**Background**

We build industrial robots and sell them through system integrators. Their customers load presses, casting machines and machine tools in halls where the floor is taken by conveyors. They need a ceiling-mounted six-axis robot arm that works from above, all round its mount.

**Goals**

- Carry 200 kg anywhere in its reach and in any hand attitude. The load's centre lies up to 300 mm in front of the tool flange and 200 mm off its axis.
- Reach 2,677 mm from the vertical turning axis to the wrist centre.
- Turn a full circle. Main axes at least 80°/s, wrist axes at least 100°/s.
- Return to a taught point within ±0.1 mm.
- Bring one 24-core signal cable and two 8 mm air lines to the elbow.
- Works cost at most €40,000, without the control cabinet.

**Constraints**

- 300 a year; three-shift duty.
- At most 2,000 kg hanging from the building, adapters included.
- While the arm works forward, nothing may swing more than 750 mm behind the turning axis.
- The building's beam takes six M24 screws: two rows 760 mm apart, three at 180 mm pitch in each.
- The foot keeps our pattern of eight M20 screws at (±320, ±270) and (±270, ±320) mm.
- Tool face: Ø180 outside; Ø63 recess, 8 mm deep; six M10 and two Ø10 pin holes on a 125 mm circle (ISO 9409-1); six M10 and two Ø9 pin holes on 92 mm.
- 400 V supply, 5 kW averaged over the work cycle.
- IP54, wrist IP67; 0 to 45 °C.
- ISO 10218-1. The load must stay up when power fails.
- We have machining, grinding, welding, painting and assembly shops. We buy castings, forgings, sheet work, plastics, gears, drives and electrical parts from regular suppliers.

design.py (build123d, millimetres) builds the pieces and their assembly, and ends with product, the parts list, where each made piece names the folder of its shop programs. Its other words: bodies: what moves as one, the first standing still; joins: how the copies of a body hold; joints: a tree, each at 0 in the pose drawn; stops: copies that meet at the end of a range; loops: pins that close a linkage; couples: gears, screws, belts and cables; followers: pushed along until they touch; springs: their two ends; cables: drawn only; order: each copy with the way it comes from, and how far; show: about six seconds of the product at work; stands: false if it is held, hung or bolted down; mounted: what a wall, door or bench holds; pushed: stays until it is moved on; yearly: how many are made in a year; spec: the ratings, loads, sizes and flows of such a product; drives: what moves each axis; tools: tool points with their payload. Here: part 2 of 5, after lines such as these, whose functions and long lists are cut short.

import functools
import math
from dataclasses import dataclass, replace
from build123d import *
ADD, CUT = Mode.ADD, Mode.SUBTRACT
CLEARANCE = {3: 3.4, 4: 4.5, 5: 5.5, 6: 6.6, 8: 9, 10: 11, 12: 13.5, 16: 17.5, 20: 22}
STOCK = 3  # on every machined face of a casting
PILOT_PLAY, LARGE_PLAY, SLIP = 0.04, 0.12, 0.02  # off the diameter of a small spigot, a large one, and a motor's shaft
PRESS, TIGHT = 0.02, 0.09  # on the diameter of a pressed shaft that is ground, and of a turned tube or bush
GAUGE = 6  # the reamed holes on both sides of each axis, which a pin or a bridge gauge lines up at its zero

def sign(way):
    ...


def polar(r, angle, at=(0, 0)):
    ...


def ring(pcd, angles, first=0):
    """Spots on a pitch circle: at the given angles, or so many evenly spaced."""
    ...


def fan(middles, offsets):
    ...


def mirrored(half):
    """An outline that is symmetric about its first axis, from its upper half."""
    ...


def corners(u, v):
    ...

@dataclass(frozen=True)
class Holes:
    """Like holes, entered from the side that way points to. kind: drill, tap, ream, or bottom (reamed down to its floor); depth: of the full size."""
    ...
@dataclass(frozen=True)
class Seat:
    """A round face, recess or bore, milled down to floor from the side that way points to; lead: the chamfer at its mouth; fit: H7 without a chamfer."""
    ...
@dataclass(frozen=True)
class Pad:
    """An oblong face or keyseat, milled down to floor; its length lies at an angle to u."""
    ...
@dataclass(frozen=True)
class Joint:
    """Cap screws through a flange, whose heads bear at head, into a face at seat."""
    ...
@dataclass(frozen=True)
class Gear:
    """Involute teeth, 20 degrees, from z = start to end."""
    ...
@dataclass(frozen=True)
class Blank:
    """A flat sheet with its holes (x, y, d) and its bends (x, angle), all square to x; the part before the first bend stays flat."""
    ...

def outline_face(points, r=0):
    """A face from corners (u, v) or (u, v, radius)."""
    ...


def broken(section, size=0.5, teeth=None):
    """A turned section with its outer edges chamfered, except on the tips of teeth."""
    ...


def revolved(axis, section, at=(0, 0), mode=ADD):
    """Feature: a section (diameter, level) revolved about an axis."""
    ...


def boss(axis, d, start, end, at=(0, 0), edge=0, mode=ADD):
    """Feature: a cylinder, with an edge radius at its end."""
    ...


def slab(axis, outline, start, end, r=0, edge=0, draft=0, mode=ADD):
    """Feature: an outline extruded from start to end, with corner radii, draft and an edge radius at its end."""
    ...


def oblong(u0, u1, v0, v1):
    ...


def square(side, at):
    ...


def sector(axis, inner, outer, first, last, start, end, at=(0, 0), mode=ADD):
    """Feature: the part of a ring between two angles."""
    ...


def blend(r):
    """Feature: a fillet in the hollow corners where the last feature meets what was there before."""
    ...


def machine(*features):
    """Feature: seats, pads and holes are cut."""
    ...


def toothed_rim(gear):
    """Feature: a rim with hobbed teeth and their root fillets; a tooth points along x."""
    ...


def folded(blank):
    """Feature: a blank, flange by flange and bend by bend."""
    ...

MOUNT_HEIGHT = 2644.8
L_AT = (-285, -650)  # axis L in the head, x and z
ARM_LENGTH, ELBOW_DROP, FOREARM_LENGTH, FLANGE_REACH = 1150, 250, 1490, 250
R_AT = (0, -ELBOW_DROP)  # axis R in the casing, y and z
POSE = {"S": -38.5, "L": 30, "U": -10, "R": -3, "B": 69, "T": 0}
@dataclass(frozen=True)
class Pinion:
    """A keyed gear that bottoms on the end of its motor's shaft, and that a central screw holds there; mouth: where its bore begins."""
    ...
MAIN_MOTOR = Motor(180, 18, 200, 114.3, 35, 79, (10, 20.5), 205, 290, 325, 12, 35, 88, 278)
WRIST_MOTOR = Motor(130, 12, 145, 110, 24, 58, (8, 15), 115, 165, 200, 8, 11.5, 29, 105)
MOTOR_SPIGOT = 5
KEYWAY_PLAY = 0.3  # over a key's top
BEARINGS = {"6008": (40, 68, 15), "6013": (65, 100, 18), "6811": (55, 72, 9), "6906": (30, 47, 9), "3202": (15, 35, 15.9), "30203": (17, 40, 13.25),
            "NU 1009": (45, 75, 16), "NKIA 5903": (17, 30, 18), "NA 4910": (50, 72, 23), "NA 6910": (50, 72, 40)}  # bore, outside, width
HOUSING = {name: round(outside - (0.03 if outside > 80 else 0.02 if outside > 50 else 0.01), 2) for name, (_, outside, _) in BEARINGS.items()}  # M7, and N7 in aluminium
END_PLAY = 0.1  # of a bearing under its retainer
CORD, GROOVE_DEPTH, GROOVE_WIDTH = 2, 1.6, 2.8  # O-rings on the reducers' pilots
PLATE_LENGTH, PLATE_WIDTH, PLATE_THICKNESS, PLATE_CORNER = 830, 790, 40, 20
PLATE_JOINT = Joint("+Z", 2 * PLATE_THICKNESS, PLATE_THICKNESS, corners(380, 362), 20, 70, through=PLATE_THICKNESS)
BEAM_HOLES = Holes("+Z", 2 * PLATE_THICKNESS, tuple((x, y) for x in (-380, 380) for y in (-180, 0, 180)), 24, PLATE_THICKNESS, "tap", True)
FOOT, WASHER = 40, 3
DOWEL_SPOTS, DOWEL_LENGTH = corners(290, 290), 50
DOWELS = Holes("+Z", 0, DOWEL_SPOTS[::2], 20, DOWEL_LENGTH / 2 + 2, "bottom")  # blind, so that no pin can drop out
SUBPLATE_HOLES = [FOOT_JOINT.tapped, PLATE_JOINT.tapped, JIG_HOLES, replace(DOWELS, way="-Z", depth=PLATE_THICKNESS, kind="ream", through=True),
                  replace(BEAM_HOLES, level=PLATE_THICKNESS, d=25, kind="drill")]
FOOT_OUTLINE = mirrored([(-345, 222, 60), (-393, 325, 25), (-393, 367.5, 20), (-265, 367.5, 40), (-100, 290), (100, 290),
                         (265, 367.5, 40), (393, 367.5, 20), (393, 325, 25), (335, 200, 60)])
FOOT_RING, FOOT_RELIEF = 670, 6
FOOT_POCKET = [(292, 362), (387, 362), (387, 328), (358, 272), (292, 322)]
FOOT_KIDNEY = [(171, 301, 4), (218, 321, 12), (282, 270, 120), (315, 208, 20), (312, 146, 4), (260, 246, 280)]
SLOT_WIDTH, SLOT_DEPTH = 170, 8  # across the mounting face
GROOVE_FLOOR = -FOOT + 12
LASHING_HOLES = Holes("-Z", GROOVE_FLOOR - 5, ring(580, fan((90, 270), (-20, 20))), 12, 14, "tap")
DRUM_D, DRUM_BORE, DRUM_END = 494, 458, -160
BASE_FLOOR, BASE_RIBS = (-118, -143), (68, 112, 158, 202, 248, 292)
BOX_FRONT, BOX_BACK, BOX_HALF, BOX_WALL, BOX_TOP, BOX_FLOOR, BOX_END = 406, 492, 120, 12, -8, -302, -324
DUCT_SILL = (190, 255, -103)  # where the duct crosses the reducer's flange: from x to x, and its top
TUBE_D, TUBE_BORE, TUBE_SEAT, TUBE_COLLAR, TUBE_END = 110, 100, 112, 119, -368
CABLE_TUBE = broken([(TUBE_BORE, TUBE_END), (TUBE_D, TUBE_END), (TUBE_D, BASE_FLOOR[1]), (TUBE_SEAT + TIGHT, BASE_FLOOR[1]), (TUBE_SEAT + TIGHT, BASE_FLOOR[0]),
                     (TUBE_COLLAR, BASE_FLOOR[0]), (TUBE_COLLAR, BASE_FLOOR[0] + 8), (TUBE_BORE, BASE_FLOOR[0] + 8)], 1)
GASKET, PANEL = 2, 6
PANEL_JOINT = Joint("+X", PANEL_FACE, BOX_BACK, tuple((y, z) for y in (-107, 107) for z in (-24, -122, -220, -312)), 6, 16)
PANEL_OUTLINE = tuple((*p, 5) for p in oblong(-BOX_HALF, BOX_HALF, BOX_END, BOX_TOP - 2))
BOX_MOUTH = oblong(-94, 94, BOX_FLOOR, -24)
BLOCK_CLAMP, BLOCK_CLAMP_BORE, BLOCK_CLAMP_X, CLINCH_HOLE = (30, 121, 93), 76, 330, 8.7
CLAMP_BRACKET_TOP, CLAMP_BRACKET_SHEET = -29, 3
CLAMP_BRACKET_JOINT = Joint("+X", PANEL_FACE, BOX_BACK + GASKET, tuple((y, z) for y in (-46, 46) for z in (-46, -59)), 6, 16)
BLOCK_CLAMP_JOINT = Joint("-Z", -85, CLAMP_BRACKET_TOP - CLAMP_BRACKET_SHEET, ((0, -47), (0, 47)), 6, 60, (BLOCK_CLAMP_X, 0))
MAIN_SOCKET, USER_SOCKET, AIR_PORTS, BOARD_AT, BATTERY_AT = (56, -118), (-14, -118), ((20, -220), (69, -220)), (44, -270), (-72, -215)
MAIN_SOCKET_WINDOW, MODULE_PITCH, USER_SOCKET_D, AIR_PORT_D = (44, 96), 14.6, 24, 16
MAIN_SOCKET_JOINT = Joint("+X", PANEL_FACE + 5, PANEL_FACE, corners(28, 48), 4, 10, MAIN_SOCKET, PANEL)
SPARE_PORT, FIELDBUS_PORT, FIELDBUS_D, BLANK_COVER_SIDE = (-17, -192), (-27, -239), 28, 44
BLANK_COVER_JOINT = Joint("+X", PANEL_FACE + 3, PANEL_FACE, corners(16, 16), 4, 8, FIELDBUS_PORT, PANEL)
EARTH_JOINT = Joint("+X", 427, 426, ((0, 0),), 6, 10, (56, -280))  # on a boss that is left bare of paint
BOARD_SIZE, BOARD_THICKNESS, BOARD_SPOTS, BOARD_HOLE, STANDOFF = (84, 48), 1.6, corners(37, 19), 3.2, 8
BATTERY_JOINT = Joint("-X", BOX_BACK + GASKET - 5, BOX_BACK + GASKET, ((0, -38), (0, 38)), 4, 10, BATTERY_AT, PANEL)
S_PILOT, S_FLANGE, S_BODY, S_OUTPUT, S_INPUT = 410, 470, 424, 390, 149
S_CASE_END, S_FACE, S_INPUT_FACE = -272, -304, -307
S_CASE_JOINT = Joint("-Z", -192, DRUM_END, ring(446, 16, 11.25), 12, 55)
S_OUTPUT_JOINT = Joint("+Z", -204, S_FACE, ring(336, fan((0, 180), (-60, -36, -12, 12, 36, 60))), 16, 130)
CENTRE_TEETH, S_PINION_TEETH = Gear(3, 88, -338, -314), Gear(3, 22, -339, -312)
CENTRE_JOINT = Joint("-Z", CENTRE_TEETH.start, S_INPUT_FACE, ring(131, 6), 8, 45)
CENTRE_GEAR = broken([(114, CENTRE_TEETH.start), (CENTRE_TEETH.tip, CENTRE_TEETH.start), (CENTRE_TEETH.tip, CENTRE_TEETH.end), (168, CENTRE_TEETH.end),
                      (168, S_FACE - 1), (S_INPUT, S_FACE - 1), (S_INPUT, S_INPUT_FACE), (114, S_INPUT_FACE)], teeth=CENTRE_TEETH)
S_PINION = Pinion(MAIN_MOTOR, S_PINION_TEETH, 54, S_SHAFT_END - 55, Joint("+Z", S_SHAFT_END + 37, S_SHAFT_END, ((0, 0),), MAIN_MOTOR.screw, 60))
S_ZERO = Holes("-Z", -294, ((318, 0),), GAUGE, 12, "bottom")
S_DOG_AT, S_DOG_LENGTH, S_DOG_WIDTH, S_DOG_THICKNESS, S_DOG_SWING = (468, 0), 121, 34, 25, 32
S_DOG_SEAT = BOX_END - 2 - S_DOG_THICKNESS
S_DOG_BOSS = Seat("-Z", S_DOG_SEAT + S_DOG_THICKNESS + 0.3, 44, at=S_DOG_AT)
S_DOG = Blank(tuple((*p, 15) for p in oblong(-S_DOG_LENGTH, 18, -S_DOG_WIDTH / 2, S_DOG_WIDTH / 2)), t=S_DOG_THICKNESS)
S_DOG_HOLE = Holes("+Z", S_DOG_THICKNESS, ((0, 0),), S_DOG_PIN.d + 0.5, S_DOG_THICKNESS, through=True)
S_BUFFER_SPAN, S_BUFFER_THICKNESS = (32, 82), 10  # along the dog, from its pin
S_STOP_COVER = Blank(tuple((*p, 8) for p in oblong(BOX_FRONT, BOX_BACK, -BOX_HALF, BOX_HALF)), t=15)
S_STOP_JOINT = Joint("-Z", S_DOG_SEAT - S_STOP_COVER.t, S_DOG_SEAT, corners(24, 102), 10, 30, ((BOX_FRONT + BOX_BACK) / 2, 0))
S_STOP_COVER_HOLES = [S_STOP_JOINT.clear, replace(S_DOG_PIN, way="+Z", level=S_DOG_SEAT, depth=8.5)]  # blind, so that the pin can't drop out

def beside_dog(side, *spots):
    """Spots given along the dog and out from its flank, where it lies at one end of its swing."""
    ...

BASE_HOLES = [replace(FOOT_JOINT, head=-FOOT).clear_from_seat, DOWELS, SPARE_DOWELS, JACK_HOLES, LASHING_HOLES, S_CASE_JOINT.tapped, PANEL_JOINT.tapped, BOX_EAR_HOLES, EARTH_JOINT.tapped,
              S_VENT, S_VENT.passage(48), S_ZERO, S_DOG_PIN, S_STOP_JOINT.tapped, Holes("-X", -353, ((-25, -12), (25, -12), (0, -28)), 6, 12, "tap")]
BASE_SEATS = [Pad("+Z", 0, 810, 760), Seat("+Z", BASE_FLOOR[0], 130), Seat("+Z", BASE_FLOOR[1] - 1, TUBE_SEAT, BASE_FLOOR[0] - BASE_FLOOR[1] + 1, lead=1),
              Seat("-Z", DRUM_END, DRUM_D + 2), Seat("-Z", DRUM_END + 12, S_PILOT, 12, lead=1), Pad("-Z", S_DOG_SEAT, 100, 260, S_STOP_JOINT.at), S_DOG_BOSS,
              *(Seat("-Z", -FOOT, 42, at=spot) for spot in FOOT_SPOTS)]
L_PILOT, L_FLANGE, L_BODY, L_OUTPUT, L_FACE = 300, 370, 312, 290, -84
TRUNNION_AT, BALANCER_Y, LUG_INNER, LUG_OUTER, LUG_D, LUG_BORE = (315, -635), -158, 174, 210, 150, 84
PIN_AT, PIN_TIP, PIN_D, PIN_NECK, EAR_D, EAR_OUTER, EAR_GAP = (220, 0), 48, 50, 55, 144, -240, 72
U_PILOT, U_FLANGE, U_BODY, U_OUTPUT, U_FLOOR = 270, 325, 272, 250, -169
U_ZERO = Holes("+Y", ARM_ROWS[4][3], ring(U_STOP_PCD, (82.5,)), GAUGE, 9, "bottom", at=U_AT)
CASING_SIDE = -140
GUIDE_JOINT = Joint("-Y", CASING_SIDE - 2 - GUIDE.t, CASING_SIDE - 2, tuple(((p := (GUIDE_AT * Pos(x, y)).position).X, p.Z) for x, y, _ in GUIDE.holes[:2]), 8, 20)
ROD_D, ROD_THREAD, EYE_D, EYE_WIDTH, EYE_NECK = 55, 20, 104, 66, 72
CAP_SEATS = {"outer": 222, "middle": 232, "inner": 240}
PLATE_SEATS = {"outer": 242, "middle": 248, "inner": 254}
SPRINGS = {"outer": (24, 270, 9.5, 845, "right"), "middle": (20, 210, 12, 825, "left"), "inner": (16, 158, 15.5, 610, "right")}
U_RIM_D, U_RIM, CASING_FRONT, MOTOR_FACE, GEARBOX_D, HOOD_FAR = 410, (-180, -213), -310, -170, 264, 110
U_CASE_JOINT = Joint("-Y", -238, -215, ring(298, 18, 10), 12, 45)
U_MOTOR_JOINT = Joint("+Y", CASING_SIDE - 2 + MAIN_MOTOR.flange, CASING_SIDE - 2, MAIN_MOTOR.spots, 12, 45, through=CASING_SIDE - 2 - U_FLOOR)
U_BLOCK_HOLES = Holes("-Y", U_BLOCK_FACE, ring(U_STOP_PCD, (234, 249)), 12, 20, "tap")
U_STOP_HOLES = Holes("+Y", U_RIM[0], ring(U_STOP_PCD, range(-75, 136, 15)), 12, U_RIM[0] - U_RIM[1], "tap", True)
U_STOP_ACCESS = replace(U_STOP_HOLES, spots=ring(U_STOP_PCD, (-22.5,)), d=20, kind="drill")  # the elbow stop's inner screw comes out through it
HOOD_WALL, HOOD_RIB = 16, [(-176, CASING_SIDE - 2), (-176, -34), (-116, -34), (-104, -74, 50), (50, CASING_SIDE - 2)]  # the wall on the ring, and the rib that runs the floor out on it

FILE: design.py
# Where web and rim meet, they are cored out between ribs: each pocket's angles, outer diameter and mouth
WEB_POCKETS = [((177, 201), 404, CASING_SIDE + HOOD_WALL + 2), ((196, 212), 444, CASING_SIDE - 2), ((217, 240), 406, CASING_SIDE + 2), ((245, 269), 406, CASING_SIDE + 2)]
GUSSET = [(-304, CASING_SIDE - 4, (-112, -88)), (-196, U_RIM[1] + 1, (-108, -40)), (-166, U_RIM[1] + 1, (-108, -20))]  # x, its crest, and from z to z
FOREARM_JOINT = Joint("-X", -335, CASING_FRONT, ring(236, fan((45, 135, 225, 315), range(-24, 25, 12))), 10, 40, R_AT)
FOREARM_PILOT, FOREARM_SPIGOT = 170, -300
WRIST_MODULE, WRIST_CENTRES, GEAR_WIDTH = 2, 110, 18
PINION_TEETH = {"R": 30, "B": 30, "T": 40}
SHAFT_TEETH = {axis: 2 * WRIST_CENTRES // WRIST_MODULE - teeth for axis, teeth in PINION_TEETH.items()}
MOTOR_ANGLE = {"R": 30, "B": 315, "T": 231}
GEAR_FRONT = {"R": -280, "B": -258, "T": -236}
MOTOR_AT = {axis: polar(WRIST_CENTRES, angle, R_AT) for axis, angle in MOTOR_ANGLE.items()}
WRIST_MOTOR_JOINTS = [Joint("+X", MOTOR_FACE + WRIST_MOTOR.flange, MOTOR_FACE, WRIST_MOTOR.spots, 8, 25, at) for at in MOTOR_AT.values()]
HARNESS_WAY, HARNESS_WAY_D, FAR_WINDOW = ((-222, -200, -177), (-222, -40, -63)), 58, (-226, -56)
MEDIA_PORTS = Holes("+Y", HOOD_FAR, ((-176, -62), (-140, -62)), AIR_PORT_D, 14, through=True)
MEDIA_SOCKET = (-158, 0)
CASING_GREASE = Holes("+X", MOTOR_FACE - 2, ((-10, 10), (-25, 70)), 10, 26, "tap", True, R_AT)
CASING_SEATS = [Seat("-Y", U_CASE_JOINT.seat, U_FLANGE + 7), Seat("-Y", U_FLOOR, U_PILOT, U_FLOOR - U_CASE_JOINT.seat, lead=1), Pad("-Y", CASING_SIDE - 2, 56, 90, (-282, -165)),
                Pad("+Y", U_MOTOR_JOINT.seat, 186, 186), Seat("+Y", U_MOTOR_JOINT.seat - 7, MAIN_MOTOR.pilot, 7, lead=1),
                Seat("-X", CASING_FRONT, GEARBOX_D + 4, at=R_AT), Seat("-X", -286, FOREARM_PILOT, -286 - CASING_FRONT, R_AT, lead=1),
                *(Pad("+X", MOTOR_FACE, 136, 136, at) for at in MOTOR_AT.values()), *(Seat("+X", MOTOR_FACE - 7, WRIST_MOTOR.pilot, 7, at, lead=1) for at in MOTOR_AT.values())]
CASING_HOLES = [U_CASE_JOINT.tapped, U_MOTOR_JOINT.tapped, U_STOP_HOLES, U_STOP_ACCESS, FOREARM_JOINT.tapped, *(joint.tapped for joint in WRIST_MOTOR_JOINTS), GUIDE_JOINT.tapped, CASING_GREASE,
                U_BLOCK_HOLES, replace(U_ZERO, level=U_RIM[0], depth=U_STOP_HOLES.depth, kind="ream", through=True, at=(0, 0)),
                MEDIA_PORTS, Holes("+Y", HOOD_FAR, (MEDIA_SOCKET,), USER_SOCKET_D, MEDIA_PORTS.depth, through=True), Holes("-Z", -403, tuple((x, y) for x in (-295, -255) for y in (-60, 60)), 8, 15, "tap")]

# ---------------------------------------------------------------- forearm and axis R; the reducer is measured from the wrist centre
R_PILOT, R_FLANGE, R_BODY, R_CORE, R_INPUT, R_FACE, R_SPIGOT = 170, 224, 186, 150, 78, 197, 104
R_CASE_JOINT = Joint("-X", 270, 290, ring(205, fan((0, 90, 180, 270), (-33, -11, 11, 33))), 10, 35)
R_OUTPUT_JOINT = Joint("-X", 180, R_FACE, ring(160, fan((0, 180), range(-45, 46, 15))), 10, 35)
FOREARM_END = R_CASE_JOINT.seat - FOREARM_LENGTH
FOREARM_TUBE, FOREARM_WALL = 156, 12
R_BEARING = FOREARM_SPIGOT - END_PLAY - BEARINGS["6013"][2]
# A retainer holds the R shaft's bearing in the forearm at any warmth; its screws are driven through the R gear
RETAINER_D, RETAINER_BORE, RETAINER_THICKNESS = 140, 90, 6
RETAINER_JOINT = Joint("+X", FOREARM_SPIGOT + RETAINER_THICKNESS, FOREARM_SPIGOT, ring(122, 4, 45), 6, 20)
# A wall with a lip seal keeps the R reducer's grease out of the tube
R_SEAL, R_SEAL_WALL = (60, 75, 8), (-1118, -1104)
FOREARM_SEATS = [Seat("+X", FOREARM_SPIGOT, FOREARM_PILOT + 8), Seat("+X", CASING_FRONT, GEARBOX_D + 4, 14, inner=FOREARM_PILOT - LARGE_PLAY),
                 Seat("+X", R_BEARING, HOUSING["6013"], FOREARM_SPIGOT - R_BEARING, lead=1),
                 Seat("-X", FOREARM_END, R_FLANGE + 1), Seat("-X", FOREARM_END + 32, R_PILOT, 32, lead=1), Seat("-X", R_SEAL_WALL[0] + R_SEAL[2], R_SEAL[1], R_SEAL[2], lead=1)]
FOREARM_GREASE = Holes("-Z", -116, ((-1130, 0),), 10, 14, "tap")
R_OUTLET = Holes("+Z", R_BODY / 2, ((232, 0),), 10, 14, "tap")  # in the reducer's carrier
R_ZERO = Holes("-Y", -R_FLANGE / 2 - 2, ((-1183, 0),), GAUGE, 6, "bottom")
FOREARM_PAD_HOLES = Holes("-Z", -91, ((-385, 12.5), (-425, 12.5)), 6, 8, "tap")
FOREARM_HOLES = [FOREARM_JOINT.centred.clear_from_seat, replace(R_CASE_JOINT.tapped, level=FOREARM_END), RETAINER_JOINT.tapped, FOREARM_GREASE, FOREARM_GREASE.passage(46),
                 R_ZERO, replace(R_ZERO, spots=((-1183, -18), (-1183, 18)), d=5, depth=5, kind="drill"), FOREARM_PAD_HOLES]

# The three long shafts: a gear and a front end, driven into a drawn tube and welded, then straightened and ground as one; measured along the casing's x
TUBES = {"R": (60, 4, -1090, -345), "B": (40, 3, -1355, -320), "T": (25, 3, -1400, -290)}  # outside, wall, from, to
SPIGOT, SPIGOT_FIT, WELD_CHAMFER = 40, 0.04, 2
SHAFT_GEAR_TEETH = {axis: Gear(WRIST_MODULE, SHAFT_TEETH[axis], x, x + GEAR_WIDTH) for axis, x in GEAR_FRONT.items()}
WRIST_PINION_JOINT = Joint("-Z", MOTOR_FACE - WRIST_MOTOR.shaft_length - 9, MOTOR_FACE - WRIST_MOTOR.shaft_length, ((0, 0),), WRIST_MOTOR.screw, 25)
WRIST_PINIONS = {axis: Pinion(WRIST_MOTOR, Gear(WRIST_MODULE, PINION_TEETH[axis], x - 1, x + GEAR_WIDTH + 1), 44, WRIST_PINION_JOINT.seat + 40, WRIST_PINION_JOINT) for axis, x in GEAR_FRONT.items()}
# Circlips to DIN 471: shaft, groove, thickness, groove's width and outside; and the groove's face that bears
CIRCLIPS = {"R": ((65, 62, 2.5, 2.65, 75), R_BEARING), "B": ((40, 37.5, 1.75, 2, 48), 46.5)}
CIRCLIP_GROOVES = {axis: Seat("-Z", face, shaft + 2, width, inner=groove) for axis, ((shaft, groove, _, width, _), face) in CIRCLIPS.items()}
RETAINER_ACCESS = Holes("+Z", GEAR_FRONT["R"] + GEAR_WIDTH, RETAINER_JOINT.spots, 12, GEAR_WIDTH, through=True)
# The B shaft is located in the wrist; at the rear it slides in a roller bearing as the aluminium forearm warms
SHAFT_BEARING = {"R": ("6013", R_BEARING), "B": ("NU 1009", GEAR_FRONT["R"] + GEAR_WIDTH - 16), "T": ("6906", GEAR_FRONT["B"] + GEAR_WIDTH - 9)}
SHAFT_SEAT = {axis: BEARINGS[name][0] + (PRESS if name.startswith("NU") else PRESS / 2) for axis, (name, _) in SHAFT_BEARING.items()}  # m5 under rollers, k5 under balls


def shaft_gear_section(axis, bore, inner_axis):
    d, wall, _, seam = TUBES[axis]
    teeth, (name, start) = SHAFT_GEAR_TEETH[axis], SHAFT_BEARING[axis]
    seat, end, spigot = SHAFT_SEAT[axis], start + BEARINGS[name][2], d - 2 * wall + SPIGOT_FIT
    collar, start = BEARINGS[name][0] + 7, start - 8 * (axis == "R")
    hub = [(collar, end + 8), (90, end + 8), (90, teeth.start)] if axis == "R" else [(collar, teeth.start)]
    outside = [(bore, seam - SPIGOT), (spigot, seam - SPIGOT), (spigot, seam), (d - 2 * WELD_CHAMFER, seam), (d, seam + WELD_CHAMFER), (d, start), (seat, start), (seat, end), (collar, end),
               *hub, (teeth.tip, teeth.start), (teeth.tip, teeth.end)]
    if not inner_axis:
        return broken([*outside, (0, teeth.end)], teeth=teeth)
    inner, floor = SHAFT_BEARING[inner_axis]
    housing, shoulder = HOUSING[inner], BEARINGS[inner][1] - 7
    return broken([*outside, (housing, teeth.end), (housing, floor), (shoulder, floor), (shoulder, floor - 2), (bore, floor - 2)], teeth=teeth)


SHAFT_GEARS = {"R": shaft_gear_section("R", 46, "B"), "B": shaft_gear_section("B", 28, "T"), "T": shaft_gear_section("T", 0, None)}
SEAM = {axis: tube[2] + FOREARM_LENGTH for axis, tube in TUBES.items()}  # the front ends are measured from the wrist centre
B_BEARING, T_BEARING, SMALL_BORE = 78, 40, 16
BEVEL_SEAT, SHIM = SMALL_BORE + 2 * PRESS, 0.5  # each bevel gear's shim is chosen to set its backlash
# The two pinions in the wrist body slide onto their keys, so that they come off for another shim: a circlip holds the large one, a screw and washer the small one
BEVEL_FRONT, BEVEL_WASHER = 20, (6.6, 22, 2)
BEVEL_JOINT = Joint("-Z", BEVEL_FRONT - BEVEL_WASHER[2], BEVEL_FRONT + 1, ((0, 0),), 6, 16)
T_BEARING_END, T_SEAL = T_BEARING + BEARINGS["NKIA 5903"][2], (20, 27, 5)
# The distance sleeve leads the B pinion's thrust from its bearing into the R reducer's carrier
R_CARRIER_BORE, R_CARRIER_END, SLEEVE_BORE, SLEEVE_START = 56, R_FACE - 7, 50, B_BEARING + BEARINGS["6008"][2]
DISTANCE_SLEEVE = broken([(61, SLEEVE_START), (65, SLEEVE_START), (65, R_CARRIER_END), (R_CARRIER_BORE - LARGE_PLAY, R_CARRIER_END), (R_CARRIER_BORE - LARGE_PLAY, R_CARRIER_END + 6),
                          (SLEEVE_BORE, R_CARRIER_END + 6), (SLEEVE_BORE, SLEEVE_START + 3), (61, SLEEVE_START + 3)], 0.4)


def weld_end(axis, bore, play=0):
    """The corners of a front end's weld chamfer and of its spigot in the tube."""
    (d, wall, *_), seam = TUBES[axis], SEAM[axis]
    spigot = d - 2 * wall + SPIGOT_FIT
    return [(d - play, seam - WELD_CHAMFER), (d - 2 * WELD_CHAMFER, seam), (spigot, seam), (spigot, seam + SPIGOT), (bore, seam + SPIGOT)]


SHAFT_ENDS = {
    "R": broken([(46, 250), (60 - PILOT_PLAY, 250), *weld_end("R", 46, PILOT_PLAY)]),
    "B": broken([(HOUSING["NKIA 5903"], T_BEARING), (40 - SLIP, T_BEARING), (40 - SLIP, B_BEARING - 1), (40 + PRESS / 2, B_BEARING), (40 + PRESS / 2, SLEEVE_START), (44, SLEEVE_START), (44, 110), (40, 110),
                 *weld_end("B", T_SEAL[1]), (T_SEAL[1], T_BEARING_END), (HOUSING["NKIA 5903"], T_BEARING_END)]),
    "T": broken([(0, BEVEL_JOINT.seat), (SMALL_BORE - SLIP, BEVEL_JOINT.seat), (SMALL_BORE - SLIP, T_BEARING), (17 + PRESS / 2, T_BEARING), (17 + PRESS / 2, T_BEARING_END),
                 (T_SEAL[0], T_BEARING_END), (T_SEAL[0], 72), (25, 72), *weld_end("T", 0)], 0.4)}
# Parallel keys to DIN 6885: width, height, length, the seat's floor from the axis, and its middle along the shaft
KEYS = {"R": (10, 8, 50, 26, 285), "B": (8, 7, 18, 16, 68), "T": (5, 5, 16, 5, 31)}
KEYSEATS = {axis: Pad("+X", floor, length, width, (0, middle), 90, height, width / 2) for axis, (width, height, length, floor, middle) in KEYS.items()}
B_INPUT_D, B_HUB_END, B_INPUT_SEAT = 25, 66, replace(KEYSEATS["B"], floor=8.5, at=(0, 53))

# ---------------------------------------------------------------- wrist body, fork and axes B and T
BLOCK_D, BLOCK_FAR, B_FACE, B_SPIGOT, NECK_HALF = 134, 62, -62, 104, 57
B_BODY, B_FLANGE, B_OUTPUT, B_COVER_PILOT, B_BACK = 190, 250, 160, 176, -138
FORK_D, FORK_RING, CHEEK, CHEEK_FLOOR, FORK_FRONT = 252, (-66, -122), (65, 103), 75, -165
B_OUTPUT_JOINT = Joint("-Y", -110, B_FACE, ring(130, 12, 15), 10, 60)
COVER_JOINT = Joint("-Y", -150, FORK_RING[1], ring(220, fan((0, 180), (15, 45, 75, 90, 105, 135, 165))), 10, 45)
COVER_SEAT, COVER_TOP = -138, -170
ROUND_COVER = [(0, COVER_TOP), (180, COVER_TOP, 10), (186, COVER_JOINT.head), (FORK_D - 4, COVER_JOINT.head), (FORK_D, COVER_JOINT.head + 2), (FORK_D, COVER_SEAT), (B_COVER_PILOT + 2, COVER_SEAT),
               (B_COVER_PILOT, COVER_SEAT - 1), (B_COVER_PILOT, COVER_SEAT - 8), (168, COVER_SEAT - 8), (164, COVER_TOP + 9, 5), (0, COVER_TOP + 9)]
COVER_GREASE = Holes("-Y", COVER_TOP, ((0, 0),), 10, 9, "tap", True)
COVER_JACKS = Holes("-Y", COVER_JOINT.head, ring(220, 2), 8, COVER_SEAT - COVER_JOINT.head, "tap", True)
CHEEK_TEETH = Gear(2, 27, 88, 102)
IDLER_X = -CHEEK_TEETH.module * CHEEK_TEETH.teeth
CROSS_X = 2 * IDLER_X
CARTRIDGE_PILOT, CARTRIDGE_FLANGE, CARTRIDGE_TOP = 70, 92, 81
CARTRIDGE_JOINTS = [Joint("+Y", CARTRIDGE_TOP, CHEEK_FLOOR, ring(81, 4, 45), 6, 12, (x, 0), CHEEK_FLOOR - CHEEK[0] if x == 0 else 0) for x in (0, CROSS_X)]
# The fork's bearing and the seal outside it sit in the wrist body; the first cartridge slides into them
FORK_BEARING, FORK_SEAL = 46, (55, 68, 6)
BODY_ROOM_END = FORK_BEARING - 4  # the end wall is thick enough to feed the collar that holds them
CARTRIDGE_NOSE = FORK_SEAL[0] - SLIP
# Each gear shaft runs in two taper roller bearings, back to back; its end screw clamps them on a distance ring that is ground to set their preload
TAPER_GAP = (T_BEARING + BEARINGS["30203"][2], CARTRIDGE_TOP - BEARINGS["30203"][2])
CARTRIDGE = broken([(HOUSING["30203"], T_BEARING), (CARTRIDGE_NOSE, T_BEARING), (CARTRIDGE_NOSE, CHEEK[0] + 1), (CARTRIDGE_PILOT - PILOT_PLAY, CHEEK[0] + 1),
                    (CARTRIDGE_PILOT - PILOT_PLAY, CHEEK_FLOOR), (CARTRIDGE_FLANGE, CHEEK_FLOOR), (CARTRIDGE_FLANGE, CARTRIDGE_TOP), (HOUSING["30203"], CARTRIDGE_TOP), (HOUSING["30203"], TAPER_GAP[1]),
                    (34, TAPER_GAP[1]), (34, TAPER_GAP[0]), (HOUSING["30203"], TAPER_GAP[0])])
CARTRIDGE_FLATS = [Pad("+Z", CHEEK_FLOOR - 0.5, 24, 64, (way * 54, 0), depth=CARTRIDGE_TOP - CHEEK_FLOOR + 0.5) for way in (-1, 1)]  # 84 across, to clear the idler's pin
GEAR_SHAFT = broken([(0, BEVEL_JOINT.seat), (BEVEL_SEAT, BEVEL_JOINT.seat), (BEVEL_SEAT, T_BEARING), (17 + PRESS / 2, T_BEARING), (17 + PRESS / 2, CARTRIDGE_TOP), (22, CARTRIDGE_TOP),
                     (22, CHEEK_TEETH.start), (CHEEK_TEETH.tip, CHEEK_TEETH.start), (CHEEK_TEETH.tip, CHEEK_TEETH.end), (0, CHEEK_TEETH.end)], 0.4, CHEEK_TEETH)
IDLER_BEARING = 87
IDLER = broken([(30, IDLER_BEARING - 2), (42, IDLER_BEARING - 2), (42, CHEEK_TEETH.start), (CHEEK_TEETH.tip, CHEEK_TEETH.start), (CHEEK_TEETH.tip, CHEEK_TEETH.end),
                (HOUSING["3202"], CHEEK_TEETH.end), (HOUSING["3202"], IDLER_BEARING), (30, IDLER_BEARING)], teeth=CHEEK_TEETH)
IDLER_TOP, IDLER_WASHER = IDLER_BEARING + BEARINGS["3202"][2], (6.4, 18, 1.6)
IDLER_JOINT = Joint("+Y", IDLER_TOP + IDLER_WASHER[2], IDLER_TOP - 0.4, ((0, 0),), 6, 12, (IDLER_X, 0))
# The idler's pin stands on a foot that lies along the tooth forces, between the cartridges
IDLER_PILOT, IDLER_FOOT = Seat("+Y", CHEEK_FLOOR - 7, 16, 7, (IDLER_X, 0), fit=True), (66, 23)
IDLER_FOOT_JOINT = Joint("+Y", CARTRIDGE_TOP, CHEEK_FLOOR, ((0, -27), (0, 27)), 6, 16, (IDLER_X, 0), CHEEK_FLOOR - CHEEK[0])
IDLER_PIN = broken([(0, CHEEK_FLOOR - 6), (IDLER_PILOT.d - SLIP, CHEEK_FLOOR - 6), (IDLER_PILOT.d - SLIP, CHEEK_FLOOR), (IDLER_FOOT[0], CHEEK_FLOOR), (IDLER_FOOT[0], CARTRIDGE_TOP), (20, CARTRIDGE_TOP),
                    (20, IDLER_BEARING), (15 + PRESS / 2, IDLER_BEARING), (15 + PRESS / 2, IDLER_JOINT.seat), (0, IDLER_JOINT.seat)], 0.4)
IDLER_FLATS = [Pad("-Z", CARTRIDGE_TOP + 0.5, 40, 100, (way * (IDLER_FOOT[1] / 2 + 20), 0), depth=CARTRIDGE_TOP - CHEEK_FLOOR + 0.5) for way in (-1, 1)]
LARGE_BEVEL, SMALL_BEVEL = (3, 28, 14), (2.5, 20, 11)  # module, teeth, face width
CHEEK_OUTLINE = mirrored([(80, 40, 12), (38, 70, 12), (FORK_FRONT + 2, 70, 8)])
GEAR_COVER_JOINT = Joint("+Y", CHEEK[1] + 8, CHEEK[1], tuple(mirrored([(66, 28), (20, 60), (IDLER_X, 60), (-128, 60)])), 6, 16)
T_PILOT, T_FLANGE, T_FLATS, T_BODY, T_OUTPUT, T_CASE_END, T_FACE = 150, 226, 200, 190, 154, -221, -226
T_CASE_JOINT = Joint("-X", -187, FORK_FRONT, ring(205, [*fan((0, 180), (-55, -43, 43, 55)), 168, 180, 192]), 8, 35)
T_OUTPUT_JOINT = Joint("+X", -188, T_FACE, ring(124, 12, 15), 10, 50)
FLANGE_D, FLANGE_BORE, FLANGE_BORE_DEPTH = 180, 63, 8
TOOL_FLANGE = broken([(0, T_FACE), (T_OUTPUT, T_FACE), (T_OUTPUT, T_FACE + 3), (FLANGE_D, T_FACE + 3), (FLANGE_D, -FLANGE_REACH), (FLANGE_BORE, -FLANGE_REACH),
                      (FLANGE_BORE, FLANGE_BORE_DEPTH - FLANGE_REACH), (0, FLANGE_BORE_DEPTH - FLANGE_REACH)], 1)
FLANGE_HOLES = [Holes("-Z", -FLANGE_REACH, ring(125, 6) + ring(92, 6), 10, 12, "tap"), Holes("-Z", -FLANGE_REACH, ring(125, 2, 90), 10, 8, "ream"),
                Holes("-Z", -FLANGE_REACH, ring(92, 2, 90), 9, 8, "ream"), replace(T_OUTPUT_JOINT.tapped, way="+Z")]
BODY_GREASE = Holes("-Z", -BLOCK_D / 2, ((0, -20), (0, 20)), 10, 23, "tap", True)
PINION_ACCESS = Holes("-X", 0.5 - BLOCK_D / 2, ((0, 0),), 12, 18, "tap", True)  # the T pinion's screw goes in here
B_ZERO = [Holes("-Z", -82, ((0, -50),), GAUGE, 8, "bottom"), Holes("-Z", -FORK_D / 2, ((0, -100),), GAUGE, 8, "bottom")]  # in the body and in the fork
T_ZERO = Holes("-Z", 2 - T_FLATS / 2, ((-153, 0),), GAUGE, 10, "bottom")  # its mates are the tool flange's pin holes
T_INLET, T_OUTLET = Holes("+Z", T_FLATS / 2 - 2, ((-150, 0),), 10, 14, "tap"), Holes("-Z", -T_BODY / 2, ((-204, 0),), 10, 14, "tap", True)  # in the fork and in the reducer's case
# Both seats of axis B are ground in one holding, in the body and in the fork
B_CARRIER_SEAT, B_CASE_SEAT = Seat("-Y", B_FACE + 8, B_SPIGOT, 8, lead=1), Seat("-Y", FORK_RING[0] + 1, B_BODY, FORK_RING[0] + 1 - FORK_RING[1], lead=1)
FORK_SEAL_BORE = Seat("+Y", BODY_ROOM_END - 1, FORK_SEAL[1], BLOCK_FAR - BODY_ROOM_END + 1, lead=0.5)
FORK_BEARING_BORE = Seat("-Y", FORK_BEARING + BEARINGS["6811"][2], HOUSING["6811"], FORK_BEARING + BEARINGS["6811"][2] - BODY_ROOM_END + 1, fit=True)
CARTRIDGE_BORE = Seat("+Y", CHEEK[0] - 1, CARTRIDGE_PILOT, CHEEK_FLOOR - CHEEK[0] + 1, lead=0.5)
# The body slides over the B shaft's front bearing, whose outer ring bears a standing load; its shoulder and the distance sleeve locate the ring
BODY_SEATS = [Seat("+X", R_FACE, R_BODY + 4), Seat("+X", R_FACE - 20, R_SPIGOT, 20, lead=1), Seat("+X", B_BEARING, BEARINGS["6008"][1] + SLIP, 24, fit=True),
              Seat("-Y", B_FACE, 170), Seat("+Y", BLOCK_FAR, 100), FORK_SEAL_BORE]
BODY_HOLES = [R_OUTPUT_JOINT.clear_from_seat, B_OUTPUT_JOINT.tapped, BODY_GREASE, PINION_ACCESS, B_ZERO[0], replace(R_ZERO, level=-NECK_HALF, spots=((150, 0),), depth=10, kind="ream")]
FORK_SEATS = [Seat("-Y", FORK_RING[1], FORK_D + 2), Pad("+Y", CHEEK[1], 262, 150, (-42, 0)), Pad("+Y", CHEEK_FLOOR, 95 - CROSS_X, 95, (IDLER_X, 0), r=47.5),
              Seat("+Y", CHEEK[0], CARTRIDGE_PILOT, CHEEK_FLOOR - CHEEK[0], (CROSS_X, 0), lead=0.5), Seat("-X", FORK_FRONT, T_FLANGE + 4), Seat("-X", FORK_FRONT + 6, T_PILOT, 6, lead=1)]
FORK_HOLD_DOWNS = Holes("-Y", FORK_RING[1], tuple(spot for spot in COVER_JOINT.spots if abs(spot[1]) > 100), 8.5, FORK_RING[0] - FORK_RING[1], through=True)
FORK_HOLES = [FORK_HOLD_DOWNS, COVER_JOINT.tapped, GEAR_COVER_JOINT.tapped, *(joint.tapped for joint in CARTRIDGE_JOINTS), T_CASE_JOINT.tapped,
              IDLER_FOOT_JOINT.tapped, T_INLET, T_INLET.passage(71), B_ZERO[1], T_ZERO]
GEAR_COVER_SEATS = [Pad("-Y", CHEEK[1], 270, 166, (-42, 0)), Pad("-Y", CHEEK[1] + 4, 76 - CROSS_X, 76, (IDLER_X, 0), depth=4, r=38), Seat("-Y", CHEEK[1] + 9, 22, 5, (IDLER_X, 0))]
GEAR_COVER_TOP = 116
CHEEK_GREASE = Holes("+Y", GEAR_COVER_TOP, ((-27, -26), (27, 26)), 10, 9, "tap", True, (IDLER_X, 0))


BASE = Pos(0, 0, MOUNT_HEIGHT) * Rot(0, 0, 90)
HEAD = BASE * Rot(0, 0, POSE["S"])
SHOULDER = HEAD * Pos(L_AT[0], 0, L_AT[1])
ARM = SHOULDER * Rot(0, -POSE["L"], 0)
ELBOW = ARM * Pos(0, 0, -ARM_LENGTH)
CASING = ELBOW * Rot(0, -POSE["U"], 0)
FOREARM = CASING * Pos(0, 0, -ELBOW_DROP)
CENTRE = FOREARM * Pos(-FOREARM_LENGTH, 0, 0)
WRIST = CENTRE * Rot(POSE["R"], 0, 0)
HAND = WRIST * Rot(0, -POSE["B"], 0)
TOOL = HAND * Rot(-POSE["T"], 0, 0)
PIN_NOW = polar(PIN_AT[0], POSE["L"], L_AT)
ROD_REACH = math.dist(PIN_NOW, TRUNNION_AT)
BALANCER = HEAD * Pos(TRUNNION_AT[0], BALANCER_Y, TRUNNION_AT[1]) * Rot(0, math.degrees(math.atan2(PIN_NOW[1] - TRUNNION_AT[1], TRUNNION_AT[0] - PIN_NOW[0])), 0)
EYE = BALANCER * Pos(-ROD_REACH, 0, 0)
SPRING_ENDS = {which: (PLATE_SEATS[which] - ROD_REACH, CAP_SEATS[which]) for which in SPRINGS}


# ================================================================ plates and base
PLATE = Blank(tuple((*p, PLATE_CORNER) for p in corners(PLATE_LENGTH / 2, PLATE_WIDTH / 2)), t=PLATE_THICKNESS)


def make_ceiling_plate():
    with BuildPart() as plate:
        slab("Z", PLATE.outline, PLATE_THICKNESS, 2 * PLATE_THICKNESS)
        machine(PLATE_JOINT.clear, BEAM_HOLES)
    return plate.part


def make_mounting_plate():
    with BuildPart() as plate:
        slab("Z", PLATE.outline, 0, PLATE_THICKNESS)
        machine(*SUBPLATE_HOLES)
    return plate.part


def base_casting():
    with BuildPart() as base:
        slab("Z", FOOT_OUTLINE, STOCK, -FOOT - 1, edge=4)
        boss("Z", FOOT_RING, STOCK, -FOOT + 5, edge=3)
        blend(4)
        slab("Z", oblong(-353, -330, -50, 50), STOCK, -FOOT + 3, 4)  # datum faces
        slab("Z", [(80, -315), (112, -350, 5), (195, -350, 5), (215, -315)], STOCK, -FOOT + 3)
        revolved("Z", [(DRUM_D - 20, GROOVE_FLOOR), (636, GROOVE_FLOOR, 8), (650, -FOOT - 2), (DRUM_D - 20, -FOOT - 2)], mode=CUT)
        revolved("Z", [(0, -20), (DRUM_D + 40, -20), (DRUM_D + 40, GROOVE_FLOOR), (DRUM_D + 4, GROOVE_FLOOR, 14), (DRUM_D, DRUM_END - STOCK, 2), (0, DRUM_END - STOCK)])
        for spot in LASHING_HOLES.spots:
            boss("Z", 34, GROOVE_FLOOR + 2, LASHING_HOLES.level, spot, 3)
        # Cable duct and connector box
        slab("Y", [(200, BOX_TOP), (BOX_BACK, BOX_TOP), (BOX_BACK, BOX_END), (BOX_FRONT, BOX_END), (BOX_FRONT, -270, 6), (372, -270, 6), (372, -152, 12), (200, -152)], -BOX_HALF, BOX_HALF)
        slab("X", oblong(-135, 135, -130, BOX_TOP), BOX_BACK - 14, BOX_BACK, 6)
        slab("Y", [(304, S_ZERO.level, 4), (BOX_FRONT + 4, S_ZERO.level), (BOX_FRONT + 4, -262), (376, -262), (304, S_ZERO.level + 18, 4)], -18, 18)  # the nose over the head's disc
        boss("Z", S_DOG_BOSS.d - 4, BOX_END, S_DOG_BOSS.floor - STOCK, S_DOG_AT)
        for side in (-1, 1):  # the cheeks that carry the S stop's buffers
            front, back = beside_dog(side, (90, S_BUFFER_THICKNESS), (-4, S_BUFFER_THICKNESS))
            slab("Z", [front, back, (BOX_BACK, back[1]), (BOX_BACK, side * BOX_HALF), (front[0], side * BOX_HALF)], BOX_END, S_DOG_SEAT - STOCK)
        slab("Y", [(DUCT_SILL[0], -22), (BOX_BACK - 14, -22), (BOX_BACK - 14, BOX_FLOOR), (BOX_FRONT + BOX_WALL, BOX_FLOOR, 6), (BOX_FRONT + BOX_WALL, -258, 6), (384, -258, 6), (384, -138, 12), (DUCT_SILL[1], -138, 8),
                   (*DUCT_SILL[1:], 8), DUCT_SILL[::2]], BOX_WALL - BOX_HALF + 14, BOX_HALF - BOX_WALL - 14, mode=CUT)
        boss("X", 24, BOX_FRONT + 10, EARTH_JOINT.seat, EARTH_JOINT.at, 2)
        slab("X", BOX_MOUTH, BOX_BACK - 20, BOX_BACK + 1, 10, mode=CUT)
        slab("Z", oblong(200, 318, -78, 78), -30, STOCK + 1, 10, mode=CUT)
        # The room inside the drum, and the reliefs of the mounting face
        revolved("Z", [(0, STOCK + 1), (560, STOCK + 1), (560, -FOOT_RELIEF), (DRUM_BORE + 6, -FOOT_RELIEF, 6), (DRUM_BORE, -98, 10), (394, -108, 10), (390, BASE_FLOOR[0] - 4, 6),
                       (134, BASE_FLOOR[0] - 4), (126, BASE_FLOOR[0] + STOCK), (0, BASE_FLOOR[0] + STOCK)], mode=CUT)
        boss("Z", S_PILOT - 2 * STOCK, DRUM_END - 10, BASE_FLOOR[1], edge=4, mode=CUT)
        boss("Z", TUBE_SEAT - 2 * STOCK, DRUM_END, 0, mode=CUT)
        slab("Z", corners(SLOT_WIDTH / 2, 345), -SLOT_DEPTH, STOCK + 1, mode=CUT)
        for x, y in corners(1, 1):
            slab("Z", [(x * u, y * v) for u, v in FOOT_POCKET], -FOOT_RELIEF, STOCK + 1, 8, mode=CUT)
            slab("Z", [(x * u, y * v, r) for u, v, r in FOOT_KIDNEY], -FOOT_RELIEF, STOCK + 1, mode=CUT)
        rib = Solid.extrude(Plane.XZ.offset(-8) * outline_face([(150, BASE_FLOOR[0] - 8), (236, BASE_FLOOR[0] - 8), (236, -20), (222, -20)]), (0, -16, 0))
        add([Rot(0, 0, angle) * rib for angle in BASE_RIBS])
    return base.part


def make_base():
    with BuildPart() as base:
        add(base_casting())
        machine(*BASE_SEATS, *BASE_HOLES)
    return base.part

def turned_piece(section, *features, teeth=None, key=None):
    """A piece turned about z, with its holes, teeth and keyway."""
    with BuildPart() as piece:
        revolved("Z", [(min(d, teeth.core), z) for d, z in section] if teeth else section)
        if key:
            levels = [z for _, z in section]
            slab("Z", oblong(0, key[1] + KEYWAY_PLAY, -key[0] / 2, key[0] / 2), min(levels) - 1, max(levels) + 1, mode=CUT)
        machine(*features)
        if teeth:
            toothed_rim(teeth)
    return piece.part


def make_cable_tube():
    return turned_piece(CABLE_TUBE)


def sheet_piece(blank):
    with BuildPart() as sheet:
        folded(blank)
    return sheet.part


def shifted(spots, at):
    return [(at[0] + u, at[1] + v) for u, v in spots]


PANEL_HOLES = tuple((y, z, CLEARANCE[6]) for y, z in PANEL_JOINT.spots)
CONNECTOR_PLATE = Blank(PANEL_OUTLINE, (*PANEL_HOLES, (*USER_SOCKET, USER_SOCKET_D), (*FIELDBUS_PORT, FIELDBUS_D), *((*at, AIR_PORT_D) for at in (*AIR_PORTS, SPARE_PORT)),
                                        *((*at, CLEARANCE[6]) for at in CLAMP_BRACKET_JOINT.spots)),
                        tapped=tuple((*at, 4) for joint in (MAIN_SOCKET_JOINT, BATTERY_JOINT, BLANK_COVER_JOINT) for at in joint.tapped.centres),
                        drilled=tuple((*at, 4.2) for at in shifted(BOARD_SPOTS, BOARD_AT)),
                        windows=([(*p, 3) for p in shifted(corners(MAIN_SOCKET_WINDOW[0] / 2, MAIN_SOCKET_WINDOW[1] / 2), MAIN_SOCKET)],), t=PANEL)
BLANK_COVER = Blank(tuple((*p, 4) for p in square(BLANK_COVER_SIDE, (0, 0))), tuple((*at, CLEARANCE[4]) for at in BLANK_COVER_JOINT.spots))
PANEL_GASKET = Blank(PANEL_OUTLINE, PANEL_HOLES, windows=([(*p, 10) for p in BOX_MOUTH],), t=GASKET)


def clamp_bracket_blank():
    """An angle: its leg runs back under the duct's roof, from x = 0, and its foot lies on the connector plate."""
    sheet, nose = Blank((), t=CLAMP_BRACKET_SHEET), BLOCK_CLAMP[0] / 2 + 3
    half, leg = sheet.allowance(90) / 2, CLAMP_BRACKET_JOINT.seat - sheet.t - sheet.r - BLOCK_CLAMP_X + nose
    foot = [(leg + 2 * half + CLAMP_BRACKET_TOP - sheet.t - sheet.r - z, y) for y, z in CLAMP_BRACKET_JOINT.spots]
    holes = [*((nose, y) for _, y in BLOCK_CLAMP_JOINT.spots), *foot]
    return replace(sheet, outline=tuple((*p, 4) for p in oblong(0, max(x for x, _ in foot) + 10, -60, 60)), bends=((leg + half, -90),), clinched=tuple((*at, CLINCH_HOLE) for at in holes))


CLAMP_BRACKET = clamp_bracket_blank()
CLAMP_BRACKET_AT = Pos(BLOCK_CLAMP_X - CLAMP_BRACKET.clinched[0][0], 0, BLOCK_CLAMP_JOINT.seat)


def make_clamp_bracket():
    return sheet_piece(CLAMP_BRACKET)


def make_s_dog():
    with BuildPart() as dog:
        folded(S_DOG)
        machine(S_DOG_HOLE)
    return dog.part


def make_s_stop_cover():
    with BuildPart() as cover:
        slab("Z", S_STOP_COVER.outline, S_STOP_JOINT.head, S_STOP_JOINT.seat)
        machine(*S_STOP_COVER_HOLES)
    return cover.part


def block(length, width, height):
    with BuildPart() as pad:
        slab("Z", oblong(0, length, -width / 2, width / 2), 0, height)
    return pad.part


def make_connector_plate():
    return sheet_piece(CONNECTOR_PLATE)


def make_blank_cover():
    return sheet_piece(BLANK_COVER)


def make_panel_gasket():
    return sheet_piece(PANEL_GASKET)


def make_battery_board():
    with BuildPart() as board:
        slab("Z", corners(BOARD_SIZE[0] / 2, BOARD_SIZE[1] / 2), 0, BOARD_THICKNESS)
        machine(Holes("+Z", BOARD_THICKNESS, BOARD_SPOTS, BOARD_HOLE, BOARD_THICKNESS, through=True))
    return board.part


def make_battery():
    with BuildPart() as pack:
        slab("Z", corners(17, 45), 0, BATTERY_JOINT.grip, 4)
        slab("Z", corners(17, 29), 0, 20, 3, edge=2)
        machine(Holes("+Z", BATTERY_JOINT.grip, BATTERY_JOINT.spots, CLEARANCE[4], BATTERY_JOINT.grip, through=True))
    return pack.part


def make_main_socket():
    half = [size / 2 - 0.5 for size in MAIN_SOCKET_WINDOW]
    with BuildPart() as socket:
        slab("Z", corners(35, 54), 0, 5, 5)
        slab("Z", corners(*half), -24, 28, 4)
        slab("Z", corners(half[0] - 3, half[1] - 3), 12, 28, 2, mode=CUT)
        with Locations((0, 0, 16)), GridLocations(1, MODULE_PITCH, 1, 6):
            Box(34, MODULE_PITCH - 2, 10)
        machine(Holes("+Z", 5, MAIN_SOCKET_JOINT.spots, CLEARANCE[4], 5, through=True))
    return socket.part


def panel_fitting(hole, across, height, wall):
    """A fitting that its own nut clamps in a wall; z = 0 is the wall's outer face."""
    with BuildPart() as fitting:
        boss("Z", hole - 0.1, -wall - 14, height)
        slab("Z", ring(across, 6), 0, 6)
        boss("Z", hole - 7, height - 8, height, mode=CUT)
    return fitting.part


def make_user_socket():
    return panel_fitting(USER_SOCKET_D, 38, 20, 14)


def make_air_fitting():
    return panel_fitting(AIR_PORT_D, 26, 18, 14)


def make_blanking_plug():
    with BuildPart() as plug:
        boss("Z", AIR_PORT_D - 0.1, -PANEL - 7, 0)
        slab("Z", ring(24, 6), 0, 5)
    return plug.part


def make_earth_lug():
    with BuildPart() as lug:
        slab("Z", oblong(-6, 6, -6, 14), 0, EARTH_JOINT.grip, 3)
        boss("Y", 6, 9, 20, (0, 3))
        boss("Z", 6.4, 0, EARTH_JOINT.grip, mode=CUT)
    return lug.part


def make_fitting_nut(hole):
    with BuildPart() as nut:
        slab("Z", ring(1.5 * hole, 6), 0, 5)
        boss("Z", hole - 0.1, 0, 5, mode=CUT)
    return nut.part


# ================================================================ bought: screws, bearings, seals, motors and reducers
@functools.cache
def cap_screw(size, length):
    head = {3: 5.5, 4: 7, 6: 10, 8: 13, 10: 16}.get(size, 1.5 * size)
    key = {3: 2.5, 4: 3, 6: 5, 8: 6, 10: 8, 12: 10, 16: 14, 20: 17}[size]
    with BuildPart() as screw:
        revolved("Z", [(0, -length), (0.9 * size, -length), (size, 0.05 * size - length), (size, 0), (head, 0), (head, 0.9 * size), (head - 0.2 * size, size), (0, size)])
        slab("Z", ring(key / math.cos(math.pi / 6), 6), 0.45 * size, size, mode=CUT)
    return screw.part


def set_screw(size):
    with BuildPart() as screw:
        revolved("Z", [(0, -size), (0.85 * size, -size), (size, -0.925 * size), (size, 0), (0, 0)])
        slab("Z", ring(size / 2 / math.cos(math.pi / 6), 6), -0.4 * size, 0, mode=CUT)
    return screw.part


def make_clinch_nut():
    return turned_piece([(6, -0.9), (CLINCH_HOLE, -0.9), (CLINCH_HOLE, 0), (11, 0), (11, 4), (6, 4)])


def make_nut():
    with BuildPart() as nut:
        slab("Z", ring(34.6, 6), 0, 18)
        revolved("Z", [(0, 18), (28.2, 18), (24, 24), (0, 24)])
        boss("Z", ROD_THREAD, 0, 24, mode=CUT)
    return nut.part


def sleeve(bore, outside, length):
    return turned_piece([(bore, 0), (outside, 0), (outside, length), (bore, length)])


def dowel(d, length):
    return turned_piece(broken([(0, 0), (d, 0), (d, length), (0, length)], 1))


def make_diamond_pin():
    """Its lower half is relieved along x."""
    with BuildPart() as pin:
        head, shank, middle = DOWELS.d - PILOT_PLAY, DOWELS.d + 3 * PRESS, DOWEL_LENGTH / 2
        revolved("Z", broken([(0, 0), (head, 0), (head, middle), (shank, middle), (shank, DOWEL_LENGTH), (0, DOWEL_LENGTH)], 1))
        for way in (-1, 1):
            slab("Z", [(0, -14), (way * 7, 0), (0, 14), (way * 14, 14), (way * 14, -14)], 0, middle, mode=CUT)
    return pin.part


def parallel_key(axis):
    """Drawn in its seat, on a shaft along z."""
    with BuildPart() as key:
        add(KEYSEATS[axis].cutters())
    return key.part


@functools.cache
def bearing_ring(name, outer):
    """The rolling elements and their cage are drawn with the inner ring; the seals stand back from the faces."""
    bore, outside, width = BEARINGS[name]
    land, edge = round(0.28 * (outside - bore), 1), 0.6
    race = outside - land
    if outer:
        return turned_piece([(race, 0), (outside - 2 * edge, 0), (outside, edge), (outside, width - edge), (outside - 2 * edge, width), (race, width),
                             (race, 0.7 * width), (race + land / 3, width / 2), (race, 0.3 * width)])
    return turned_piece([(bore + 2 * edge, 0), (bore + land + 1, 0), (bore + land + 1, edge), (race - 0.1, edge), (race - 0.1, 0.3 * width), (race + land / 3 - 0.1, width / 2),
                         (race - 0.1, 0.7 * width), (race - 0.1, width - edge), (bore + land + 1, width - edge), (bore + land + 1, width), (bore + 2 * edge, width), (bore, width - edge), (bore, edge)])


def o_ring(pilot):
    with BuildPart() as seal:
        Torus(pilot / 2 - GROOVE_DEPTH + CORD / 2, CORD / 2)
    return seal.part


def lip_seal(bore, outside, width):
    """Its open side, +z, faces the grease."""
    case, back = (outside - bore) / 5, width / 4
    return turned_piece([(bore + 0.75 * case, 0), (outside, 0), (outside, width), (outside - case, width), (outside - case, back), (bore + 1.75 * case, back),
                         (bore + 1.25 * case, width - back / 2), (bore - 0.4, width - 1.25 * back)])


def circlip(axis):
    """Drawn in its groove, on a shaft along z."""
    (_, groove, thickness, _, outside), face = CIRCLIPS[axis]
    with BuildPart() as clip:
        sector("Z", groove, outside, 8, 352, face - thickness, face)
    return clip.part


def motor_outline(motor, side):
    """A square frame with its corners cleared for the screws."""
    half, notch = side / 2, motor.pcd / 2 / math.sqrt(2) - motor.screw
    quarter = [(half, notch - 6, 3), (notch, notch, 6), (notch - 6, half, 3)]
    return [(*polar(math.hypot(u, v), math.degrees(math.atan2(v, u)) + turn), r) for turn in (0, 90, 180, 270) for u, v, r in quarter]


@functools.cache
def motor_stator(motor):
    rotor = 0.6 * motor.side
    with BuildPart() as stator:
        slab("Z", corners(motor.side / 2, motor.side / 2), 0, -motor.flange, 14)
        slab("Z", motor_outline(motor, motor.side - 6), -motor.flange, -motor.stator)
        revolved("Z", [(0, 0), (motor.pilot - PILOT_PLAY, 0), (motor.pilot - PILOT_PLAY, MOTOR_SPIGOT - 1), (motor.pilot - 2, MOTOR_SPIGOT), (0, MOTOR_SPIGOT)])
        boss("Z", motor.shaft + 5.1, MOTOR_SPIGOT, -motor.stator, mode=CUT)
        boss("Z", rotor + 1.5, -motor.flange - 8, 12 - motor.stator, mode=CUT)
        machine(Holes("-Z", -motor.flange, motor.spots, CLEARANCE[motor.screw], motor.flange, through=True))
    return stator.part


@functools.cache
def motor_rotor(motor):
    journal, rotor, disc = motor.shaft + 5, 0.6 * motor.side, -(motor.stator + motor.brake) / 2
    with BuildPart() as shaft:
        revolved("Z", [(0, motor.shaft_length), (motor.shaft - 2, motor.shaft_length), (motor.shaft - SLIP, motor.shaft_length - 1), (motor.shaft - SLIP, MOTOR_SPIGOT), (journal, MOTOR_SPIGOT),
                       (journal, -motor.flange - 8.2), (rotor, -motor.flange - 8.2), (rotor, 12.2 - motor.stator), (journal, 12.2 - motor.stator), (journal, disc + 4), (rotor, disc + 4),
                       (rotor, disc - 4), (12, disc - 4), (12, -motor.brake - 10), (0.3 * motor.side, -motor.brake - 10), (0.3 * motor.side, -motor.brake - 12), (0, -motor.brake - 12)])
        add(Pad("+X", motor.key[1] - 7, motor.shaft_length - 24, motor.key[0], (0, motor.shaft_length / 2 + 9), 90, 7, motor.key[0] / 2).cutters())
        machine(motor.end_thread)
    return shaft.part


@functools.cache
def motor_brake(motor):
    disc, (_, plug, end) = -(motor.stator + motor.brake) / 2, motor.power_plug
    with BuildPart() as brake:
        slab("Z", motor_outline(motor, motor.side), -motor.stator, -motor.brake)
        boss("Y", 0.26 * motor.side, 0, plug + 0.13 * motor.side, (0, disc), 0.06 * motor.side)  # keyed plug for power and brake
        boss("Z", 0.19 * motor.side, disc, end, (0, plug))
        revolved("Z", [(0, -motor.stator), (motor.shaft + 6, -motor.stator), (motor.shaft + 6, disc + 4.3), (0.6 * motor.side + 3, disc + 4.3), (0.6 * motor.side + 3, disc - 4.3),
                       (13, disc - 4.3), (13, -motor.brake), (0, -motor.brake)], mode=CUT)
    return brake.part


@functools.cache
def motor_encoder(motor):
    _, plug, level = motor.encoder_plug
    with BuildPart() as encoder:
        boss("Z", 0.6 * motor.side, -motor.brake, -motor.encoder, edge=8)
        boss("Y", 20, 0, plug, (0, level))
        boss("Z", 0.45 * motor.side, -motor.brake, 8 - motor.encoder, mode=CUT)
    return encoder.part


def grooved(pilot, level, play=LARGE_PLAY):
    """The corners of a pilot's O-ring groove, in rising order."""
    d, floor = pilot - play, pilot - 2 * GROOVE_DEPTH
    return [(d, level - GROOVE_WIDTH / 2), (floor, level - GROOVE_WIDTH / 2), (floor, level + GROOVE_WIDTH / 2), (d, level + GROOVE_WIDTH / 2)]


def main_bearing(d, start, end, play=0):
    """The rib between a reducer's two main bearings, on the carrier or, with play, in the case."""
    step = math.copysign(play / 2, start - end)
    return [(d + play, start + step), (d + 8 + play, start + step), (d + 8 + play, end - step), (d + play, end - step)]


RUNNING = 0.2
O_RINGS = {"S": (S_PILOT, DRUM_END + 5), "L": (L_PILOT, 4), "U": (U_PILOT, -205), "R": (R_PILOT, 300), "B": (B_BODY, -112), "T": (T_PILOT, FORK_FRONT + 2.8)}


def make_s_case():
    flange, core = S_CASE_JOINT.head, 370
    with BuildPart() as case:
        revolved("Z", [(core + RUNNING, DRUM_END + 10), (S_PILOT - 2, DRUM_END + 10), (S_PILOT - LARGE_PLAY, DRUM_END + 9), *grooved(*O_RINGS["S"])[::-1], (S_PILOT - LARGE_PLAY, DRUM_END),
                       (S_FLANGE, DRUM_END), (S_FLANGE, flange, 2), (S_BODY + 18, flange), (S_BODY + 18, -236), (S_BODY, -244), (S_BODY, S_CASE_END, 2), (core + RUNNING, S_CASE_END),
                       *main_bearing(core, -250, -180, RUNNING)])
        machine(S_CASE_JOINT.clear, replace(S_CASE_JOINT.sunk(-250), d=23), Holes("-Z", -250, ring(S_BODY + 16, (180,)), 16, 44))
    return case.part


def make_s_carrier():
    core = 370
    with BuildPart() as carrier:
        revolved("Z", [(TUBE_D + 2, DRUM_END + 6), (core, DRUM_END + 6), *main_bearing(core, -180, -250), (core, S_CASE_END - 1), (S_OUTPUT - LARGE_PLAY, S_CASE_END - 1),
                       (S_OUTPUT - LARGE_PLAY, S_FACE), (S_INPUT + RUNNING, S_FACE), *main_bearing(S_INPUT, -280, -230, RUNNING), (S_INPUT + RUNNING, -199), (TUBE_D + 2, -199)])
        machine(S_OUTPUT_JOINT.clear, S_OUTPUT_JOINT.sunk(DRUM_END + 6))
    return carrier.part


def make_s_input():
    d = S_INPUT - PILOT_PLAY
    return turned_piece([(114, -200), (d, -200), *main_bearing(d, -230, -280), (d, S_INPUT_FACE + 1), (d - 2, S_INPUT_FACE), (114, S_INPUT_FACE)], CENTRE_JOINT.tapped)


def make_centre_gear():
    return turned_piece(CENTRE_GEAR, CENTRE_JOINT.clear, teeth=CENTRE_TEETH)


def motor_pinion(pinion):
    (width, top), relief = pinion.motor.key, pinion.relief
    with BuildPart() as gear:
        revolved("Z", [(min(d, pinion.teeth.core), z) for d, z in pinion.section])
        slab("Z", oblong(0, top + KEYWAY_PLAY, -width / 2, width / 2), pinion.mouth + sign(relief.way), relief.floor, mode=CUT)
        machine(relief, *pinion.holes)
        toothed_rim(pinion.teeth)
    return gear.part


def make_s_pinion():
    return motor_pinion(S_PINION)
